**Background**

Owners of small electric dirt bikes wear out and break the light final-drive chain, because the motor gives full torque from rest. We want to sell them a heavy-duty replacement roller chain, supplied as one length that they fit at home.

**Goals**

- Carry a peak pull of 3.3 kN in use. Break at no less than 16 kN anywhere in the loop.
- Wear slowly, with no sudden change, until the chain is 2 per cent longer than new. The owner then replaces it.
- Open and close with ordinary pliers, with a push of no more than 100 N.
- Cost no more than 6 US dollars to make, packed, at 200,000 chains a year.

**Constraints**

- It runs on the bike's size 420 sprockets: pitch 12.70 mm, teeth about 5.8 mm thick, and ten teeth on the smallest. The clear width for the teeth is at least 6.35 mm, and the rollers are at most 7.77 mm in diameter.
- Under pull, neighbouring rollers stand 12.70 mm apart, within 0.02 mm.
- The closed loop has 116 pitches. The rear axle takes up slack.
- The motor case and chain guide leave 18 mm of width, 9 mm each side of the sprocket's middle, and 13 mm of height over the chain. This includes the place where it opens.
- Mass is at most 1.1 kg.
- It works in mud, dust and rain and is hosed down. The owner oils it.
- The maker is a high-volume steel chain works. New press tools are acceptable. Hand work or jig work on single pieces is not.

## Design

**What the pull does to a joint**

I size the chain for 3,730 N, 13 per cent above the stated peak, and for 16 kN at break. Each plate of a pair takes half: 1,865 N and 8,000 N. At worst one roller takes the whole 3,730 N from a tooth. On the ten-tooth sprocket each joint swings 360/10 = 36 degrees.

**Decisions on the joints and plates**

1. **A bush in every joint.** Pins could turn directly in the inner plates, which saves 116 pieces. But two 1.8 mm plates on a 3.96 mm pin would see 1,865/(3.96 × 1.8) = 262 MPa. A bush 10.0 mm long brings this down to 3,730/(3.96 × 10) = 94 MPa, so I use bushes.

2. **No seals.** Seals would keep mud out. With about 1 mm of room on each side of a joint the chain would be 17.8 mm wide, which just fits. But 116 joints need 232 seals, and at one cent each, fitted, they take 2.32 of the 6 dollars. I leave 0.1 mm of side play on each side instead, through which oil reaches the pin. The price is more frequent oiling.

3. **Plates 1.8 mm thick, in C45 steel at 40 to 48 HRC.** The weakest section is the inner plate's eye: (11.7 − 5.6) × 1.8, less the broken edges, is 10.9 mm². It carries 172 MPa at 3,730 N of chain pull. At 1.5 mm this would be 207 MPa, repeated at every turn of the chain. At 2.4 mm the chain would be 18.4 mm wide and about 0.2 kg heavier, past both limits.

4. **Figure-eight outlines.** Inner plates are 11.7 mm over the lobes. That leaves 1.0 mm between one plate and the next in line, since their nearest eyes are 12.7 mm apart. Outer plates have smaller holes, so 10.2 mm is enough. The waists, 7.2 and 7.0 mm, have more section than the eyes.

5. **Pins of 3.96 mm, in 16MnCr5, case-hardened to about 60 HRC.** Two shear planes give 24.6 mm², so 16 kN makes 650 MPa. I estimate that the pin shears at about 18 kN.

6. **Bushes of 16MnCr5 at about 58 HRC.** The wall is 0.79 mm, between a 5.64 mm outside and a 4.07 mm bore. At 2 per cent stretch each joint has worn by 0.25 mm. The pin has 0.35 mm of hard case and the bush 0.2 mm, so the pin must take at least part of the wear.

7. **Press fits hold the permanent links square.** The bush is 0.04 mm tight in the inner plates and the pin 0.06 mm tight in the outer ones. The links then hinge only where a hard pin meets a hard bush.

8. **Outer plates pitched at 12.63 mm.** Under pull the joints' play opens the outer links. Pressing closes the bush's ends by about 0.03 mm, which leaves 0.07 mm of play on a plated pin. The new chain therefore pulls out to 12.70 mm.

9. **Rollers of 7.72 mm, 6.1 mm long.** They run with 0.16 mm of play on the bush, between inner plates 6.4 mm apart.

**Opening the loop with pliers**

10. **A connecting link with a spring clip.** A riveted link needs a tool that the owner lacks. A thin M4 nut, 2.2 mm high, would reach 9.1 mm from the middle, past the limit. A smaller nut would fit, but it would need locking against vibration. A 0.6 mm clip lies inside the pins' 8.0 mm.

11. **Two grooved pins, staked in a back plate.** The cover plate slips over their free ends with 0.06 mm of play. The clip sits in 3.3 mm grooves. These begin 0.25 mm below the cover plate's outer face, so they stay open to the clip even when the plate is pushed fully in.

12. **A clip that slides on.** A 7.0 by 4.3 mm window passes over the first pin. The clip then slides 6 mm, and its legs snap round the second pin, spreading 0.5 mm each.

**Making 23 million of most pieces**

- **Plates:** blanked from strip in a progressive die. Both holes are shaved together in the die, which holds their spacing and avoids jig work. This asks for one thickness, smooth arcs and at least 1.5 thicknesses of metal round each hole; the least here is 3.05 mm. The plates are hardened, tumbled, nickel-plated and baked.
- **Pins:** cropped from wire, carburised all over without masking, ground centreless, plated and baked. The connecting pins' grooves are rolled while soft.
- **Bushes:** cold-extruded, carburised and ground outside only. The bore stays as formed, so it needs its 0.11 mm of play.
- **Rollers:** cold-extruded, hardened to about 45 HRC, tumbled, plated and baked. Their play lets them run without grinding.
- **Clip:** blanked from soft spring strip, hardened, tempered and blackened.
- **Bought in:** strip, wire, grease and bags.

**Building and closing the chain**

1. Press two bushes into an inner plate, drop on the rollers and press on the second plate, flush with the bushes.
2. Set the inner links over the lower outer plates and press the pins through.
3. Press on the upper outer plates, leaving the side play.
4. Stake both ends of every pin.
5. Preload the chain, check its length and dip it in hot grease.
6. Press and stake the two connecting pins in their back plate.
7. Pass them through the end bushes, add the cover plate and slide on the clip, its closed end facing the way of travel.
8. Fold the chain flat in rows and bag it.

**Check against the brief**

- **3.3 kN in use:** to be tested. The plates' 172 MPa leaves out the notch at the eye. This, pin bending and fatigue are not proven and must be calculated first.
- **16 kN at break:** to be tested, as is the 17 kN at which the chain is rated. The pins come to about 18 kN, and the plates' eyes to about 27 kN at 40 HRC. The connecting link is the doubt: its pins must tilt before the loose cover plate takes its share. The new pitches below cut their free spread from 0.05 to 0.02 mm; their bending still needs a sum.
- **Even wear to 2 per cent:** to be tested. If the bush took all 0.25 mm, it would wear through its case, which must be made deeper unless the pin proves to take enough.
- **Pliers, 100 N:** to be tested. The estimate is 30 to 40 N.
- **6 dollars:** not costed. Unsealed joints, shaved holes, as-formed bores and unmasked hardening serve it.
- **200,000 a year:** the processes are chosen for it; output is to be tested. How the cover plate and clip go on without hand work is still to be settled.
- **Sprocket fit:** met at drawn sizes, with 6.4 mm between plates, 7.72 mm rollers and joints that fold 125 degrees. Width and rollers have only 0.05 mm to spare, so bush length, plate thickness and roller diameter need limits.
- **Pitch within 0.02 mm:** missed. Once the bushes' ends bed in, the rollers across an outer link stand 12.63 + 4.07 − 3.97 = 12.73 mm apart, 0.01 mm too far. The loose cover plate lets the connecting link open a little more. Before release the bushes must be formed so that pressing leaves their bores straight, and the outer plates pitched at 12.60 mm, which gives 12.60 + 4.07 − 3.97 = 12.70 mm both new and bedded in. The cover plate, with 4.02 − 3.97 = 0.05 mm of play on plated pins, must be pitched at 12.57 mm. The rollers there then stand at most 12.57 + 0.05 + 4.07 − 3.97 = 12.72 mm apart, right at the limit, and 0.02 mm of play is left for slipping the plate on; whether that is enough by hand is to be tested. Nothing is left for tolerances there, so those of bores, pins, holes and pitches must be worked out too.
- **116 pitches:** met, with 58 inner links, 57 outer and the connecting link.
- **18 mm wide, 13 mm high:** met, at 16.0 and 11.7 mm, connecting link included.
- **1.1 kg:** met, at about 1.0 kg.
- **Mud and water:** to be tested. The 4 µm of nickel is mainly a bright finish; grease must keep rust off.

Two more trade-offs remain. A hard pin end spreads only 0.12 mm a side when staked, so the press fit does much of the holding. And the smallest interference of a bush of drawn size, in the largest allowed hole, is 0.01 mm, so the bushes must be ground to no less than 5.64 mm. Both stay open: the grip at the loosest fits, 0.03 mm for pins and 0.01 mm for bushes, must be calculated, and the fits tightened if it is too weak. The model below doesn't yet have the bushes' 5.64 mm limit, the outer plates' 12.60 mm pitch or the cover plate's 12.57 mm pitch.

design.py (build123d, millimetres) builds the pieces and their assembly, and ends with product, the parts list, where each made piece names the folder of its shop programs. Its other words: bodies: what moves as one, the first standing still; joins: how the copies of a body hold; joints: a tree, each at 0 in the pose drawn; flexible: thin and springy; loops: pins that close a linkage; order: each copy with the way it comes from, and how far; show: about six seconds of the product at work; set: formed after fitting; limp: a chain's hinge; part_of: the larger machine; yearly: how many are made in a year; spec: the ratings, loads, sizes and flows of such a product; tolerances: datums, sizes and fits that matter, by piece.

FILE: design.py
"""Heavy roller drive chain, size 420H, 116 pitches, closed by a clip-type connecting link."""

from math import acos, atan2, cos, degrees, dist, radians, sin, sqrt, tan

from build123d import *


# Faces that meet a size 420 sprocket
PITCH = 12.7
INNER_WIDTH = 6.4  # size 420: 6.35 at least
ROLLER_D = 7.72  # size 420: 7.77 at most, as formed and plated

# Plates, of the heavy series
PLATE_T = 1.8
PLATE_EDGE = 0.25  # broken by die roll and tumbling
OUTER_LOBE, OUTER_WAIST = 10.2, 7.0
INNER_LOBE, INNER_WAIST = 11.7, 7.2
OUTER_PITCH = PITCH - 0.07  # short by the play in a joint, so that the taut chain is on pitch
OUTER_HOLE = 3.9  # 0.06 tight on the pin
INNER_HOLE = 5.6  # 0.04 tight on the bush
HOLE_FIT = "H9"  # both are shaved to this, so that every press fit grips after hardening
COVER_HOLE = 4.02  # a close slip fit on the connecting pin, so that it shares the pull
SIDE_PLAY = 0.1  # each side of an inner link

# Pins, hard all over and staked from two sides
PIN_D = 3.96
HEAD_L, HEAD_W, HEAD_H, HEAD_EDGE = 4.0, 4.2, 1.1, 0.3  # a hard end spreads only a little, across the link
STAKE_LAND, STAKE_ANGLE = 2.7, 40
PIN_LEAD = 0.2  # chamfer of a plain end

# Bush and roller, both seamless
BUSH_D, BUSH_BORE, BUSH_LEAD = 5.64, 4.07, 0.2  # the bore stays as formed; the press fit closes its ends by 0.03
ROLLER_BORE, ROLLER_L, ROLLER_EDGE = 5.8, 6.1, 0.2

# Connecting link: a staked back plate on top; cover plate and clip on the underside
GROOVE_D = 3.3
CLIP_T, CLIP_W, CLIP_CORNER = 0.6, 8.2, 0.3
CLIP_PLAY = 0.05  # to the groove's walls and round the closed end's pin
CLIP_HEEL = 5.0  # from its pin to the closed end, deep where the legs bend it most
CLIP_NOSE = 3.8  # from the other pin to the tips, which pliers push to take it off
CLIP_WINDOW_L, CLIP_WINDOW_W = 7.0, 4.3  # passes over a pin's tip
CLIP_THROAT, CLIP_LEAD_ANGLE = 2.25, 15  # about 35 N puts it on or takes it off
CLIP_SEAT = 2.8  # between the legs when free: they press on the groove
CLIP_SLIDE = 6.0  # from laid on to snapped home

# Heights from the chain's middle plane
INNER_LINK = INNER_WIDTH + 2 * PLATE_T  # over the inner plates, which are pressed flush with the bushes
GRIP = INNER_LINK + 2 * SIDE_PLAY + 2 * PLATE_T  # over the outer plates
INNER_Z = (INNER_LINK - PLATE_T) / 2
OUTER_Z = (GRIP - PLATE_T) / 2
CLIP_Z = (GRIP + CLIP_T) / 2
GROOVE_IN = GRIP / 2 - 2 * SIDE_PLAY - CLIP_PLAY  # open to the clip with the cover plate pushed right home
GROOVE_OUT = GRIP / 2 + CLIP_T + CLIP_PLAY
TIP_Z = GRIP / 2 + HEAD_H  # the grooved tips end level with the staked heads, so the chain lies flat on all its pins

FIRST_PIN = 98.6, -6.5
HEADINGS = [
    146, 179, 180, 180, 180, 181, 185, 187, 179, 179, 180, 179, 181,
    119, -3, 0, -1, -1, -1, 9, 4, 1, 0, -1, 0, -1, 0,
    52, 127, 119, 180, 183, 179, 180, 179, 180, 178, 181, 194, 176, 238,
    0, -2, 9, 5, 0, -1, 0, -1, 0, 3, -60,
    180, 179, 180, 179, 180, 180, 185, 189, 178, 180, 179, 178, 177, 177, -60,
    235, -2, -58, 0, 1, 0, -1, -1, 0, 6, 4, 2, 0, 1, -1,
    -60, 176, 180, 180, 182, 185, 186, 180, 179, 179, 179, 182, 181, 178, 138, 178,
    -64, -37, -4, 1, 1, 1, 0, -1, 0, 0, 5, 4, 4, 0, -4, 0,
]
LINKS = len(HEADINGS) + 2  # the last inner link and the connecting link close the loop

SHOW_NECK = [-55, 210]
SHOW_SWUNG = [200] * 14 + [-40] + [20] * 15
SHOW_WRAPS = 8, 24
SHOW_TEETH, SHOW_PITCHES = 12, 4


def step(point, heading):
    return point[0] + PITCH * cos(radians(heading)), point[1] + PITCH * sin(radians(heading))


def bearing(start, end):
    return degrees(atan2(end[1] - start[1], end[0] - start[0]))


def lay(headings):
    """The joint centres of the closed loop."""
    pins = [FIRST_PIN]
    for heading in headings:
        pins.append(step(pins[-1], heading))
    bow = degrees(acos(dist(pins[-1], FIRST_PIN) / (2 * PITCH)))
    return pins + [step(pins[-1], bearing(pins[-1], FIRST_PIN) - bow)]


def bends(pins):
    """The angle by which the chain turns at each pin."""
    headings = [bearing(pin, pins[(k + 1) % LINKS]) for k, pin in enumerate(pins)]
    return [(headings[k] - headings[k - 1] + 180) % 360 - 180 for k in range(LINKS)]


def link_plate(pitch, lobe, waist, hole):
    """A figure-eight of four tangent arcs, with a hole in each lobe."""
    r = lobe / 2
    blend = ((pitch / 2) ** 2 + (waist / 2) ** 2 - r**2) / (lobe - waist)  # radius of the waist
    x, y = pitch / 2 * blend / (blend + r), (waist / 2 + blend) * r / (blend + r)  # where it meets a lobe
    with BuildPart() as plate:
        with BuildSketch():
            with BuildLine():
                for s in (1, -1):
                    ThreePointArc((-s * x, s * y), (0, s * waist / 2), (s * x, s * y))
                    ThreePointArc((s * x, s * y), (s * (pitch / 2 + r), 0), (s * x, -s * y))
            make_face()
        extrude(amount=PLATE_T / 2, both=True)
        chamfer(plate.edges().filter_by(GeomType.CIRCLE), PLATE_EDGE)
        with GridLocations(pitch, 0, 2, 1):
            Hole(hole / 2)
    return plate.part


def make_outer_plate():
    return link_plate(OUTER_PITCH, OUTER_LOBE, OUTER_WAIST, OUTER_HOLE)


def make_inner_plate():
    return link_plate(PITCH, INNER_LOBE, INNER_WAIST, INNER_HOLE)


def make_cover_plate():
    return link_plate(OUTER_PITCH, OUTER_LOBE, OUTER_WAIST, COVER_HOLE)


def staked_head():
    """A pin's end, spread over the outer plate by two sloping flats that run along the link."""
    with BuildPart() as head:
        with BuildSketch(Plane.XY.offset(GRIP / 2)):
            SlotOverall(HEAD_W, HEAD_L, rotation=90)
        extrude(amount=HEAD_H)
        chamfer(head.edges().group_by(Axis.Z)[-1], HEAD_EDGE)
        for s in (1, -1):
            flat = Plane((0, s * STAKE_LAND / 2, GRIP / 2 + HEAD_H), z_dir=(0, s * tan(radians(STAKE_ANGLE)), 1))
            split(bisect_by=flat, keep=Keep.BOTTOM)
    return head.part


def make_pin():
    head = staked_head()
    with BuildPart() as pin:
        Cylinder(PIN_D / 2, GRIP)
        add(head)
        add(head, rotation=(180, 0, 0))
    return pin.part


def make_connecting_pin():
    head = staked_head()
    with BuildPart() as pin:
        with BuildSketch(Plane.XY.offset(-TIP_Z)):
            Circle(PIN_D / 2)
        extrude(amount=TIP_Z + GRIP / 2)
        chamfer(pin.edges().sort_by(Axis.Z)[0], PIN_LEAD)
        with BuildSketch(Plane.XY.offset(-GROOVE_OUT)):  # the clip's groove
            Circle(PIN_D)
            Circle(GROOVE_D / 2, mode=Mode.SUBTRACT)
        extrude(amount=GROOVE_OUT - GROOVE_IN, mode=Mode.SUBTRACT)
        add(head)
    return pin.part


def make_bush():
    with BuildPart() as bush:
        Cylinder(BUSH_D / 2, INNER_LINK)
        chamfer(bush.edges().filter_by(GeomType.CIRCLE), BUSH_LEAD)
        Hole(BUSH_BORE / 2)
    return bush.part


def make_roller():
    with BuildPart() as roller:
        Cylinder(ROLLER_D / 2, ROLLER_L)
        chamfer(roller.edges().filter_by(GeomType.CIRCLE), ROLLER_EDGE)
        Hole(ROLLER_BORE / 2)
    return roller.part


def make_spring_clip():
    """A hairpin: its closed end (-x) sits in one groove, its legs snap round the other."""
    nose = OUTER_PITCH / 2 + CLIP_NOSE
    throat = OUTER_PITCH / 2 + sqrt(CLIP_SEAT**2 - CLIP_THROAT**2) / 2
    mouth = CLIP_THROAT / 2 + CLIP_NOSE * tan(radians(CLIP_LEAD_ANGLE))
    with BuildPart() as clip:
        with BuildSketch() as outline:
            SlotOverall(OUTER_PITCH + 2 * CLIP_HEEL, CLIP_W)
            split(bisect_by=Plane.YZ.offset(nose), keep=Keep.BOTTOM)
            for x, seat in (-OUTER_PITCH / 4, GROOVE_D + 2 * CLIP_PLAY), (OUTER_PITCH / 4, CLIP_SEAT):
                with Locations((x, 0)):
                    SlotCenterToCenter(OUTER_PITCH / 2, seat, mode=Mode.SUBTRACT)
            SlotOverall(CLIP_WINDOW_L, CLIP_WINDOW_W, mode=Mode.SUBTRACT)
            Polygon((throat, -CLIP_THROAT / 2), (throat + CLIP_NOSE, -mouth), (throat + CLIP_NOSE, mouth), (throat, CLIP_THROAT / 2), align=None, mode=Mode.SUBTRACT)
            tips = [v for v in outline.vertices() if v.X > (OUTER_PITCH / 2 + throat) / 2 and abs(v.Y) < CLIP_W / 2 - CLIP_CORNER]
            window = [v for v in outline.vertices() if CLIP_WINDOW_L / 4 < abs(v.X) < CLIP_WINDOW_L / 2]
            fillet(tips + window, CLIP_CORNER)
        extrude(amount=CLIP_T / 2, both=True)
    return clip.part


PINS = lay(HEADINGS)
BENDS = bends(PINS)
FOLD = int(2 * degrees(acos(INNER_LOBE / (2 * PITCH))))  # a joint folds until the inner plates meet
# Link k runs from joint k to joint k + 1.
FRAMES = [Pos(*PINS[k], TIP_Z) * Rot(0, 0, bearing(PINS[k], PINS[(k + 1) % LINKS])) * Pos(PITCH / 2, 0) for k in range(LINKS)]
INNER, OUTER, CONNECTING = FRAMES[0::2], FRAMES[1:-1:2], FRAMES[-1]
BUSH_EYES, PIN_EYES = (GridLocations(pitch, 0, 2, 1).locations for pitch in (PITCH, OUTER_PITCH))

if __name__ == "__main__":
    inner_plate, outer_plate, pin, bush, roller = make_inner_plate(), make_outer_plate(), make_pin(), make_bush(), make_roller()
    connecting_pin = make_connecting_pin()
    assembly = Compound(children=[
        *[link * Pos(0, 0, z) * inner_plate for link in INNER for z in (-INNER_Z, INNER_Z)],  # Inner plate
        *[link * eye * bush for link in INNER for eye in BUSH_EYES],  # Bush
        *[link * eye * roller for link in INNER for eye in BUSH_EYES],  # Roller
        *[link * Pos(0, 0, z) * outer_plate for link in OUTER for z in (-OUTER_Z, OUTER_Z)],  # Outer plate
        *[link * eye * pin for link in OUTER for eye in PIN_EYES],  # Pin
        CONNECTING * Pos(0, 0, OUTER_Z) * outer_plate,  # Outer plate
        *[CONNECTING * eye * connecting_pin for eye in PIN_EYES],  # Connecting pin
        CONNECTING * Pos(0, 0, -OUTER_Z) * make_cover_plate(),  # Cover plate-1
        CONNECTING * Pos(0, 0, -CLIP_Z) * make_spring_clip(),  # Spring clip-1
    ])


def pair(piece, k):
    """The two copies of a piece in link k."""
    return [f"{piece}-{k // 2 * 2 + n}" for n in (1, 2)]


def each(piece, links):
    return [copy for k in links for copy in pair(piece, k)]


def shaved(pitch):
    """The limits of a plate's two holes."""
    return {"features": [{"at": [x, 0, 0], "size": HOLE_FIT, "ra": 0.8} for x in (-pitch / 2, pitch / 2)]}


def at(k):
    return [*PINS[k], TIP_Z]


def move(loop):
    front = SHOW_NECK + loop
    angles = bends(lay(HEADINGS[:-len(front)] + front))
    return {f"bend {k}": round(angles[k] - BENDS[k], 2) for k in range(1, len(HEADINGS))}


def run(pitches):
    teeth = [sum(min(max(k + pitches - wrap, 0), SHOW_TEETH // 2) for wrap in SHOW_WRAPS) for k in range(len(SHOW_SWUNG))]
    spins = {f"spin {k}": 360 * pitches / SHOW_PITCHES for k in range(len(HEADINGS) - len(teeth), len(HEADINGS))}
    return move([180 + n * 360 / SHOW_TEETH for n in teeth]) | spins


UP, DOWN = [0, 0, 1], [0, 0, -1]
INNERS, OUTERS, LAST = range(0, LINKS, 2), range(1, LINKS - 1, 2), LINKS - 1
BACK_PLATE, CONNECTING_PINS = f"Outer plate-{LAST}", pair("Connecting pin", 0)
CLIP_BACK = list(CONNECTING.x_axis.direction * -CLIP_SLIDE)

product = {
    "name": "Roller chain 420H, 116 pitches",
    "yearly": 200000,
    "part_of": "chain drive of an electric dirt bike",
    "pieces": {
        "Inner plate": {"folder": "inner_plate", "material": "steel C45", "finish": "nickel"},
        "Outer plate": {"folder": "outer_plate", "material": "steel C45", "finish": "nickel"},
        "Cover plate": {"folder": "cover_plate", "material": "steel C45", "finish": "nickel"},
        "Bush": {"folder": "bush", "material": "case-hardening steel 16MnCr5", "finish": "steel"},
        "Roller": {"folder": "roller", "material": "steel C45", "finish": "nickel"},
        "Pin": {"folder": "pin", "material": "case-hardening steel 16MnCr5", "finish": "nickel", "set": True},
        "Connecting pin": {"folder": "connecting_pin", "material": "case-hardening steel 16MnCr5", "finish": "nickel", "set": True},
        "Spring clip": {"folder": "spring_clip", "material": "spring steel", "finish": "blackened steel", "flexible": True},
    },
    "tolerances": {"Inner plate": shaved(PITCH), "Outer plate": shaved(OUTER_PITCH)},
    "bodies": {
        **{f"link {k}": pair("Inner plate", k) + pair("Bush", k) for k in INNERS},
        **{f"link {k}": pair("Outer plate", k) + pair("Pin", k) for k in OUTERS},
        f"link {LAST}": [BACK_PLATE, *CONNECTING_PINS, "Cover plate-1", "Spring clip-1"],
        **{f"roller {k}": [f"Roller-{k + 1}"] for k in range(LINKS)},
    },
    "joins": [  # the cover plate has none: it lies loose on its pins, between inner plates and clip
        *[[bush, plate, "press"] for k in INNERS for bush in pair("Bush", k) for plate in pair("Inner plate", k)],
        *[[pin, plate, how] for k in OUTERS for pin in pair("Pin", k) for plate in pair("Outer plate", k) for how in ("press", "stake")],
        *[[pin, BACK_PLATE, how] for pin in CONNECTING_PINS for how in ("press", "stake")],
        ["Spring clip-1", CONNECTING_PINS[1], "snap"],  # its closed end only lies in the other pin's groove
    ],
    "joints": [
        *[{"name": f"bend {k}", "type": "hinge", "on": f"link {k - 1}", "moves": f"link {k}", "at": at(k), "axis": UP, "range": [-FOLD - BENDS[k], FOLD - BENDS[k]], "limp": True} for k in range(1, LINKS)],
        *[{"name": f"spin {k}", "type": "hinge", "on": f"link {k // 2 * 2}", "moves": f"roller {k}", "at": at(k), "axis": UP} for k in range(LINKS)],
    ],
    "loops": [{"between": [f"link {LAST}", "link 0"], "at": at(0), "axis": UP}],  # folds as far as the others
    "order": [
        *[{"group": f"inner link {k}", "steps": [
            {"put": pair("Inner plate", k)[:1]},
            {"put": pair("Bush", k), "from": UP, "travel": 10},
            {"put": pair("Roller", k), "from": UP, "travel": 12},
            {"put": pair("Inner plate", k)[1:], "from": UP, "travel": 10}]} for k in INNERS],
        {"put": each("Outer plate", OUTERS)[0::2]},
        *[{"put": [f"@inner link {k}"], "from": UP, "travel": 20} for k in INNERS],
        {"put": each("Pin", OUTERS), "from": UP, "travel": 20},
        {"put": each("Outer plate", OUTERS)[1::2], "from": UP, "travel": 10},
        {"group": "connecting link", "steps": [{"put": [BACK_PLATE]}, {"put": CONNECTING_PINS, "from": DOWN, "travel": 10}]},
        {"put": ["@connecting link"], "from": UP, "travel": 20},
        {"put": ["Cover plate-1"], "from": DOWN, "travel": 10},
        {"put": ["Spring clip-1"], "path": [CLIP_BACK, [0, 0, -10]]},
    ],
    "show": [
        {"move": move(SHOW_SWUNG), "seconds": 0.8},
        {"move": run(0), "seconds": 1},
        *[{"move": run(n), "seconds": 0.3, "steady": True} for n in (*range(1, SHOW_PITCHES), *range(SHOW_PITCHES, -1, -1))],
        {"move": move(SHOW_SWUNG), "seconds": 1},
        {"move": dict.fromkeys(run(0), 0), "seconds": 0.8},
    ],
    "spec": {"grams": 1000, "loads": [{"on": "Roller-3", "newtons": 3730, "way": [-1, 0, 0]}]},
}
